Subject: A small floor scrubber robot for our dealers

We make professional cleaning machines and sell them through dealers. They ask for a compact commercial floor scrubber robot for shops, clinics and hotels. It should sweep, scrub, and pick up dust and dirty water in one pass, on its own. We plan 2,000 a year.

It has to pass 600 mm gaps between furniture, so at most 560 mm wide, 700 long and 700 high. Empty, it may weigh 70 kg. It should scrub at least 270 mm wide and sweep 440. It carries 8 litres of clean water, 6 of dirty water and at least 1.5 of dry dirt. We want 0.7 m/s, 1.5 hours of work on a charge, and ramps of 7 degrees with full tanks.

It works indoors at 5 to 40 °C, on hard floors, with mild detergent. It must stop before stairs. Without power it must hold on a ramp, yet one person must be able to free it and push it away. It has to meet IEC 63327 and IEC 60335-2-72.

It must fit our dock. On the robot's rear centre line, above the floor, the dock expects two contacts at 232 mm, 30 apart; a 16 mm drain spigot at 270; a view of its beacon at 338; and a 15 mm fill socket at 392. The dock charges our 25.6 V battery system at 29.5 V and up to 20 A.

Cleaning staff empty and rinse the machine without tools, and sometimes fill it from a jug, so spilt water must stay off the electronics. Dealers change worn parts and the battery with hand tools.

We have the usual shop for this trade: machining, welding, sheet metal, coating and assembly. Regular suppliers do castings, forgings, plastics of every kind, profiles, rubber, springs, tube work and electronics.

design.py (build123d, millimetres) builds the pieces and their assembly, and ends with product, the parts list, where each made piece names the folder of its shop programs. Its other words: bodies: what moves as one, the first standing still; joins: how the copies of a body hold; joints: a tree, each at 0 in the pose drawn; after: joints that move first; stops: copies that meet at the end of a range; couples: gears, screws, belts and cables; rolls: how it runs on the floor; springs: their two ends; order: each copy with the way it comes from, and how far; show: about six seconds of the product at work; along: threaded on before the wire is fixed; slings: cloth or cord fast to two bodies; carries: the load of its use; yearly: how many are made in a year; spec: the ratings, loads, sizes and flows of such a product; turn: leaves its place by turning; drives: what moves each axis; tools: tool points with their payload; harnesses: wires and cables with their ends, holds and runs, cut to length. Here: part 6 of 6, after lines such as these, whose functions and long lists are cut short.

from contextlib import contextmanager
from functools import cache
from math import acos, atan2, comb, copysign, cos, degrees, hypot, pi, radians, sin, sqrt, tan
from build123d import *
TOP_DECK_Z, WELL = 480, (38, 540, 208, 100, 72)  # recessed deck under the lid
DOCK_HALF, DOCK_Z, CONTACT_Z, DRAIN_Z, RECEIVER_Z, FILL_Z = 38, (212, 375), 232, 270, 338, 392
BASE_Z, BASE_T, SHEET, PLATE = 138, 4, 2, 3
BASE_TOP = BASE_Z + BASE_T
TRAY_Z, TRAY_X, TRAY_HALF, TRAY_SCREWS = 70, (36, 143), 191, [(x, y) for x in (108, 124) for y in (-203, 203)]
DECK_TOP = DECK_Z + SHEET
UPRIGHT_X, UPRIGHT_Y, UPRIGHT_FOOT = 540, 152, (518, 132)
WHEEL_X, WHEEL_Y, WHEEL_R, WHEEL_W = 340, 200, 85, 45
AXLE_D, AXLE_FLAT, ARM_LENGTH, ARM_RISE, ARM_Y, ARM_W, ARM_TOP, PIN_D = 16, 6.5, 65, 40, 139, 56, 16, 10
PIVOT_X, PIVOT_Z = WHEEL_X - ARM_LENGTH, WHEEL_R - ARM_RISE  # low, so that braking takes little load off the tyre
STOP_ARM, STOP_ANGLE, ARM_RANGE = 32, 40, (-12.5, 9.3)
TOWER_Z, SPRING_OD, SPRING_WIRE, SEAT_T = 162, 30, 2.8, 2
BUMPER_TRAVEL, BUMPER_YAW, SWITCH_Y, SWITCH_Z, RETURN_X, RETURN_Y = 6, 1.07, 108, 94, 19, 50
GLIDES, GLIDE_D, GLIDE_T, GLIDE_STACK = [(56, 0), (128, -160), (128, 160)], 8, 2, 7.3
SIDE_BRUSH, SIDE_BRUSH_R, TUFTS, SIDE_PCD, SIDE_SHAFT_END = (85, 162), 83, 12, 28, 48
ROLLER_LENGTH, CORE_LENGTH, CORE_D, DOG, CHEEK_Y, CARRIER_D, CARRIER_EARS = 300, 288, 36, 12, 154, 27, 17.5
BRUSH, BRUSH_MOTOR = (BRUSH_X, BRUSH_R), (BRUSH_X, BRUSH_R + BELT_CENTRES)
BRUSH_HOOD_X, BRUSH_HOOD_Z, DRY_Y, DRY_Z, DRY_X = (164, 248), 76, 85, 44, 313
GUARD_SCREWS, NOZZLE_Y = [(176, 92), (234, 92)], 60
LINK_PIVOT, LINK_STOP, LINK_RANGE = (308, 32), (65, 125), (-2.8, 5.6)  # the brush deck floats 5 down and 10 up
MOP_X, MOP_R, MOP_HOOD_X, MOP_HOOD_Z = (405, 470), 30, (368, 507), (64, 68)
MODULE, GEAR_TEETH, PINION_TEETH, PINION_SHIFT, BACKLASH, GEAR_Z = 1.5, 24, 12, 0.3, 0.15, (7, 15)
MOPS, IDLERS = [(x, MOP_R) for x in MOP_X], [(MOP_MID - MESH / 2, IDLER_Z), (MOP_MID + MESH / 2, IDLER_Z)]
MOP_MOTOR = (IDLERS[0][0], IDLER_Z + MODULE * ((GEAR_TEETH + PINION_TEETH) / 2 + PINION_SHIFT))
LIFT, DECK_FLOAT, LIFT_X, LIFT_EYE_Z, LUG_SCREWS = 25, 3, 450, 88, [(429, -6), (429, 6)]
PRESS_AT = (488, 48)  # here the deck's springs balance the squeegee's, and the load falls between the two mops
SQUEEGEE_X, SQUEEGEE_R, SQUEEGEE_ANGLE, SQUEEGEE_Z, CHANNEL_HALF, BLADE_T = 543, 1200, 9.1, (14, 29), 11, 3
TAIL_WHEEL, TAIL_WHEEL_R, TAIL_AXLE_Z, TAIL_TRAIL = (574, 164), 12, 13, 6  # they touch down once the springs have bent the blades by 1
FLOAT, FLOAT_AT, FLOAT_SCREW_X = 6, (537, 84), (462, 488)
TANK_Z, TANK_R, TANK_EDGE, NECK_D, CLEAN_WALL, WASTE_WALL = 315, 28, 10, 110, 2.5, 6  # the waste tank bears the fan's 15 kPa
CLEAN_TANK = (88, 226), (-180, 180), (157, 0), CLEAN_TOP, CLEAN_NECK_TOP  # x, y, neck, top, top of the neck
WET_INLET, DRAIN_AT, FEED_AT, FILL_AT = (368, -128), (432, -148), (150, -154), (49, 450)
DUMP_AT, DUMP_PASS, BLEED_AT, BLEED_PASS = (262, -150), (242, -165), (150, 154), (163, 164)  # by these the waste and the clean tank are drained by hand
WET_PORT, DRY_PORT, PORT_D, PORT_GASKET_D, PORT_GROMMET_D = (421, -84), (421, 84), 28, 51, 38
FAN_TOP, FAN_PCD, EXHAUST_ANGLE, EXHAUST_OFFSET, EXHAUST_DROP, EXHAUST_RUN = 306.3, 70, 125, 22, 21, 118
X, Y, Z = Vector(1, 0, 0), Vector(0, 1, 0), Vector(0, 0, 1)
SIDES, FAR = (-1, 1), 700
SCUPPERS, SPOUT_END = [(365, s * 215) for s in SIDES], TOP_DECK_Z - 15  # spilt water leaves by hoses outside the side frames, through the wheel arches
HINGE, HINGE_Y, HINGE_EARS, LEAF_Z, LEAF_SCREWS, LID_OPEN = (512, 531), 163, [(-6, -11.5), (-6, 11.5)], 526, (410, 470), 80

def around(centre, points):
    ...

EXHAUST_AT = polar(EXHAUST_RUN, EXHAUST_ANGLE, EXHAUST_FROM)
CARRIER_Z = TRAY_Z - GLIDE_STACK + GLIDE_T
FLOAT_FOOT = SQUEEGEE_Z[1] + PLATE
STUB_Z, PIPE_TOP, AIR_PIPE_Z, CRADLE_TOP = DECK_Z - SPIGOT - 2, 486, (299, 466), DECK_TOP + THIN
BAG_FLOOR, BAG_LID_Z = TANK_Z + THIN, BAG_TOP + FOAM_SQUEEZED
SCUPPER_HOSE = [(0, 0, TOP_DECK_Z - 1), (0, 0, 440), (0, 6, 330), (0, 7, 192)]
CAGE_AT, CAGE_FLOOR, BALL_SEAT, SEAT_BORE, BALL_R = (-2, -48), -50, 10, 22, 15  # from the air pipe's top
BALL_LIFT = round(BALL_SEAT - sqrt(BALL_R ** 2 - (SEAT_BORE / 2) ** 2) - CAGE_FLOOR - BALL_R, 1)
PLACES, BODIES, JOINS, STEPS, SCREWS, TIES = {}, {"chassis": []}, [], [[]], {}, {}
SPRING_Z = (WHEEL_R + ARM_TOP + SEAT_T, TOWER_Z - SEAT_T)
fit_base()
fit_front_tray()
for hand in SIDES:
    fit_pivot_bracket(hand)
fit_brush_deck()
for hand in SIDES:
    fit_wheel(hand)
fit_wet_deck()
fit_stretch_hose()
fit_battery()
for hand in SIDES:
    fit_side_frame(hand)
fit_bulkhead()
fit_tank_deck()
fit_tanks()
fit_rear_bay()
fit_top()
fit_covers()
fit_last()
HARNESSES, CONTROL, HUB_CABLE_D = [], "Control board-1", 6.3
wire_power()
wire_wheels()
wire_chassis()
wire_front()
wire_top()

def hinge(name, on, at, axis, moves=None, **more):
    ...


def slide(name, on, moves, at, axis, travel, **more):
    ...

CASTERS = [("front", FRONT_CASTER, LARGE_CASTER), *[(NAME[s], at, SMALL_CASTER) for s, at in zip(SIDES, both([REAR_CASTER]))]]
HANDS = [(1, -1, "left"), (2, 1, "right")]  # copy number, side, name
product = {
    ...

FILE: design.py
    "joints": [
        *[hinge(f"{name} arm", "chassis", (PIVOT_X, s * ARM_Y, PIVOT_Z), -Y, range=list(ARM_RANGE)) for _, s, name in HANDS],
        *[hinge(f"{name} wheel", f"{name} arm", (WHEEL_X, s * WHEEL_Y, WHEEL_R), -Y) for _, s, name in HANDS],
        *[hinge(f"{name} fork", "chassis", (*at, sizes[3] - 7), Z) for name, at, sizes in CASTERS],
        *[hinge(f"{name} caster", f"{name} fork", (at[0] + sizes[2], at[1], sizes[0] / 2), -Y) for name, at, sizes in CASTERS],
        *[hinge(f"{name} side brush", "chassis", (SIDE_BRUSH[0], s * SIDE_BRUSH[1], TRAY_Z), Z * s) for _, s, name in HANDS],
        hinge("brush float", "chassis", (LINK_PIVOT[0], 0, LINK_PIVOT[1]), Y, "brush deck", range=list(LINK_RANGE), holds_by="load"),  # it lies on its bristles
        hinge("brush roller", "brush deck", (BRUSH[0], 0, BRUSH[1]), -Y),
        hinge("brush rotor", "brush deck", (BRUSH_MOTOR[0], CHEEK_Y, BRUSH_MOTOR[1]), -Y),
        slide("lift", "chassis", "actuator", (LIFT_X, 0, BASE_TOP), Z, [0, LIFT]),
        slide("deck float", "actuator", "wet deck", (LIFT_X, 0, LIFT_EYE_Z), Z, [-DECK_FLOAT, DECK_FLOAT], holds_by="load"),  # the floor carries it, and its rods run in the chassis
        *[hinge(f"{name} mop", "wet deck", (x, 0, z), -Y) for name, (x, z) in zip(("front", "rear"), MOPS)],
        *[hinge(f"{name} idler", "wet deck", (x, CHEEK_Y + 10, z), -Y) for name, (x, z) in zip(("front", "rear"), IDLERS)],
        hinge("mop rotor", "wet deck", (MOP_MOTOR[0], CHEEK_Y, MOP_MOTOR[1]), -Y),
        slide("squeegee float", "wet deck", "squeegee", (FLOAT_AT[0], 0, MOP_HOOD_Z[1]), Z, [-FLOAT, FLOAT]),
        *[hinge(f"{name} tail fork", "squeegee", (TAIL_WHEEL[0], s * TAIL_WHEEL[1], SQUEEGEE_Z[1] - 2), Z) for _, s, name in HANDS],
        *[hinge(f"{name} tail wheel", f"{name} tail fork", (TAIL_WHEEL[0] + TAIL_TRAIL, s * TAIL_WHEEL[1], TAIL_AXLE_Z), -Y) for _, s, name in HANDS],
        {**slide("bumper", "chassis", "bumper", (*GLIDES[0], CARRIER_Z), X, {"slide": [0, BUMPER_TRAVEL], "turn": [-BUMPER_YAW, BUMPER_YAW]}),
         "type": "turn-slide", "about": list(Z), "after": {"bumper.slide": BUMPER_TRAVEL / 2}},
        *[hinge(name, "chassis", (*at, FAN_TOP - 50), Z) for name, at in (("fan", WET_PORT), ("dust fan", DRY_PORT))],
        hinge("lid", "chassis", (HINGE[0], 0, HINGE[1]), Y, range=[0, LID_OPEN], holds_by=["Hinge base-1", "Hinge arm-1"]),
        *[hinge(f"{name} release", f"{name} wheel", (WHEEL_X, s * (WHEEL_Y + WHEEL_W / 2 - 3), WHEEL_R), Y * s, range=[0, 90], holds_by=[f"Hub rotor-{n}", f"Release knob-{n}"]) for n, s, name in HANDS],
        slide("float ball", "chassis", "float ball", (*around(WET_PORT, [CAGE_AT])[0], AIR_PIPE_Z[1] + CAGE_FLOOR + BALL_R), Z, [0, BALL_LIFT], holds_by="load"),
    ],
    "couples": [
        {"follows": "brush rotor", "drive": "brush roller", "between": ["Small pulley-1", "Large pulley-1"], "belt": "Belt-1"},
        {"follows": "front idler", "drive": "front mop", "ratio": -1, "between": ["Idler gear-1", "Mop gear-1"]},
        {"follows": "mop rotor", "drive": "front idler", "ratio": -GEAR_TEETH / PINION_TEETH, "between": ["Pinion-1", "Idler gear-1"]},
        {"follows": "rear idler", "drive": "front idler", "ratio": -1, "between": ["Idler gear-2", "Idler gear-1"]},
        {"follows": "rear mop", "drive": "rear idler", "ratio": -1, "between": ["Mop gear-2", "Idler gear-2"]},
    ],

    "stops": [
        *[{"joint": f"{name} arm", "at": angle, "between": [f"Wheel arm-{n}", f"Stop sleeve-{n}"]} for n, _, name in HANDS for angle in ARM_RANGE],
        *[{"joint": "brush float", "at": angle, "between": ["Left link-1", "Clevis pin-2"]} for angle in LINK_RANGE],
        *[{"joint": "bumper.slide", "at": end, "between": ["Bumper carrier-1", "Bumper sleeve-2"]} for end in (0, BUMPER_TRAVEL)],
        *[{"joint": "lift", "at": end, "between": ["Actuator rod-1", "Actuator case-1"]} for end in (0, LIFT)],
        *[{"joint": "deck float", "at": s * DECK_FLOAT, "between": ["Lift lug-1", "Clevis pin-5"]} for s in SIDES],
        {"joint": "squeegee float", "at": -FLOAT, "between": ["Stop washer-4", "Long bush-1"]},
        {"joint": "squeegee float", "at": FLOAT, "between": ["Squeegee body-1", "Long bush-1"]},
        *[{"joint": "float ball", "at": end, "between": ["Float ball-1", "Float valve-1"]} for end in (0, BALL_LIFT)],
        *[{"joint": "lid", "at": LID_OPEN, "between": [f"Hinge arm-{n}", f"Hinge base-{n}"]} for n, _, _ in HANDS],
    ],
    "springs": [
        *[{"copy": f"Wheel spring-{n}", "from": [f"{name} arm", [WHEEL_X, s * ARM_Y, SPRING_Z[0]]], "to": ["chassis", [WHEEL_X, s * ARM_Y, SPRING_Z[1]]]} for n, s, name in HANDS],
        *[{"copy": f"Bumper spring-{n}", "from": ["bumper", [RETURN_X + PLATE, s * RETURN_Y, SWITCH_Z]], "to": ["chassis", [TRAY_X[0], s * RETURN_Y, SWITCH_Z]]} for n, s, _ in HANDS],
        *[{"copy": f"Squeegee spring-{n}", "from": ["squeegee", [FLOAT_AT[0], s * FLOAT_AT[1], FLOAT_FOOT]], "to": ["wet deck", [FLOAT_AT[0], s * FLOAT_AT[1], MOP_HOOD_Z[1]]]} for n, s, _ in HANDS],
        *[{"copy": f"Deck spring-{n}", "from": ["wet deck", [PRESS_AT[0], s * PRESS_AT[1], MOP_HOOD_Z[1] + SEAT_T]], "to": ["chassis", [PRESS_AT[0], s * PRESS_AT[1], BASE_Z - SEAT_T]]} for n, s, _ in HANDS],
    ],
    "slings": [["Stretch hose-1", "chassis", "squeegee"], ["Dry hose-1", "chassis", "brush deck"]],
    "rolls": {"along": [-1, 0, 0], "wheels": [["left wheel", "Tyre-1"], ["right wheel", "Tyre-2"], ["front caster", "Front caster wheel-1"],
                                              *[[f"{name} caster", f"Rear caster wheel-{n}"] for n, _, name in HANDS], *[[f"{name} tail wheel", f"Tail wheel-{n}"] for n, _, name in HANDS]]},
    "drives": [
        *[{"joint": f"{name} wheel", "by": [f"Hub stator-{n}", f"Hub rotor-{n}"], "rated": 7, "peak": 12, "speed": 540, "brake": True} for n, _, name in HANDS],  # 0.8 m/s
        *[{"joint": f"{name} side brush", "by": [f"Side motor-{n}", f"Side motor shaft-{n}"], "rated": 0.4, "peak": 1, "speed": 900} for n, _, name in HANDS],
        {"joint": "brush roller", "by": ["Brush motor-1", "Brush motor shaft-1"], "rated": 0.48, "peak": 1.2, "speed": 9000},  # 1,500 rpm
        {"joint": "front mop", "by": ["Mop motor-1", "Mop motor shaft-1"], "rated": 1.6, "peak": 2, "speed": 3000},  # 500 rpm; both rollers share the torque
        {"joint": "lift", "by": ["Actuator case-1", "Actuator rod-1"], "rated": 300, "peak": 400, "speed": 10, "brake": True},
        *[{"joint": name.lower(), "by": [f"{name} housing-1", f"{name} impeller-1"], "rated": 0.025, "peak": 0.05, "speed": 228000} for name in ("Fan", "Dust fan")],  # 38,000 rpm
    ],
    "tools": [{"on": "Tank cradle-1", "at": [*CLEAN_TANK[2], TANK_Z], "payload_kg": 14}],
    "carries": [{"on": ["Clean tank-1"], "newtons": 80}, {"on": ["Waste tank-1"], "newtons": 60}],
    "harnesses": HARNESSES,
    "order": STEPS[0],
    "show": [
        {"move": {"roll": 400, "left side brush": 1080, "right side brush": 1080, "brush roller": 2880, "front mop": 1440, "fan": 3600, "dust fan": 3600}, "seconds": 2.5, "steady": True},
        {"move": {"lift": LIFT}, "seconds": 1},
        {"move": {"roll": 600, "left side brush": 1800, "right side brush": 1800, "brush roller": 4320, "dust fan": 5400}, "seconds": 1.2, "steady": True},
        {"move": {"bumper.slide": BUMPER_TRAVEL}, "seconds": 0.3},
        {"move": {"bumper.slide": 0, "lid": LID_OPEN}, "seconds": 1.2},
        {"move": {"lid": 0, "lift": 0}, "seconds": 1},
    ],
    "spec": {"size": [580, 500, 600], "grams": 53800, "volts": 25.6, "flows": [
        {"of": "air", "in": [BRUSH_HOOD_X[1] + 8, NOZZLE_Y, DRY_Z], "out": [DRY_X, DRY_Y, BAG_FLOOR + 45], "bore": 24},
        {"of": "water", "in": [SQUEEGEE_X, 0, FLOAT_FOOT + 8], "out": [*WET_INLET, PIPE_TOP - 10], "bore": 24},
        {"of": "air", "in": [*WET_PORT, AIR_PIPE_Z[1] - 20], "out": [*EXHAUST_AT, BASE_Z - 10], "bore": 8},
        {"of": "water", "in": [*DRAIN_AT, DECK_TOP], "out": [UPRIGHT_X + 25, 0, DRAIN_Z], "bore": 10},  # only while the drain valve is powered, on the dock
        {"of": "water", "in": [*DUMP_AT, DECK_TOP], "out": [*DUMP_PASS, BASE_Z], "bore": 14},
        {"of": "water", "in": [*SCUPPERS[1], TOP_DECK_Z], "out": list(Vector(SCUPPERS[1]) + Vector(SCUPPER_HOSE[-1]) + Z * 5), "bore": 8},
    ]},
}
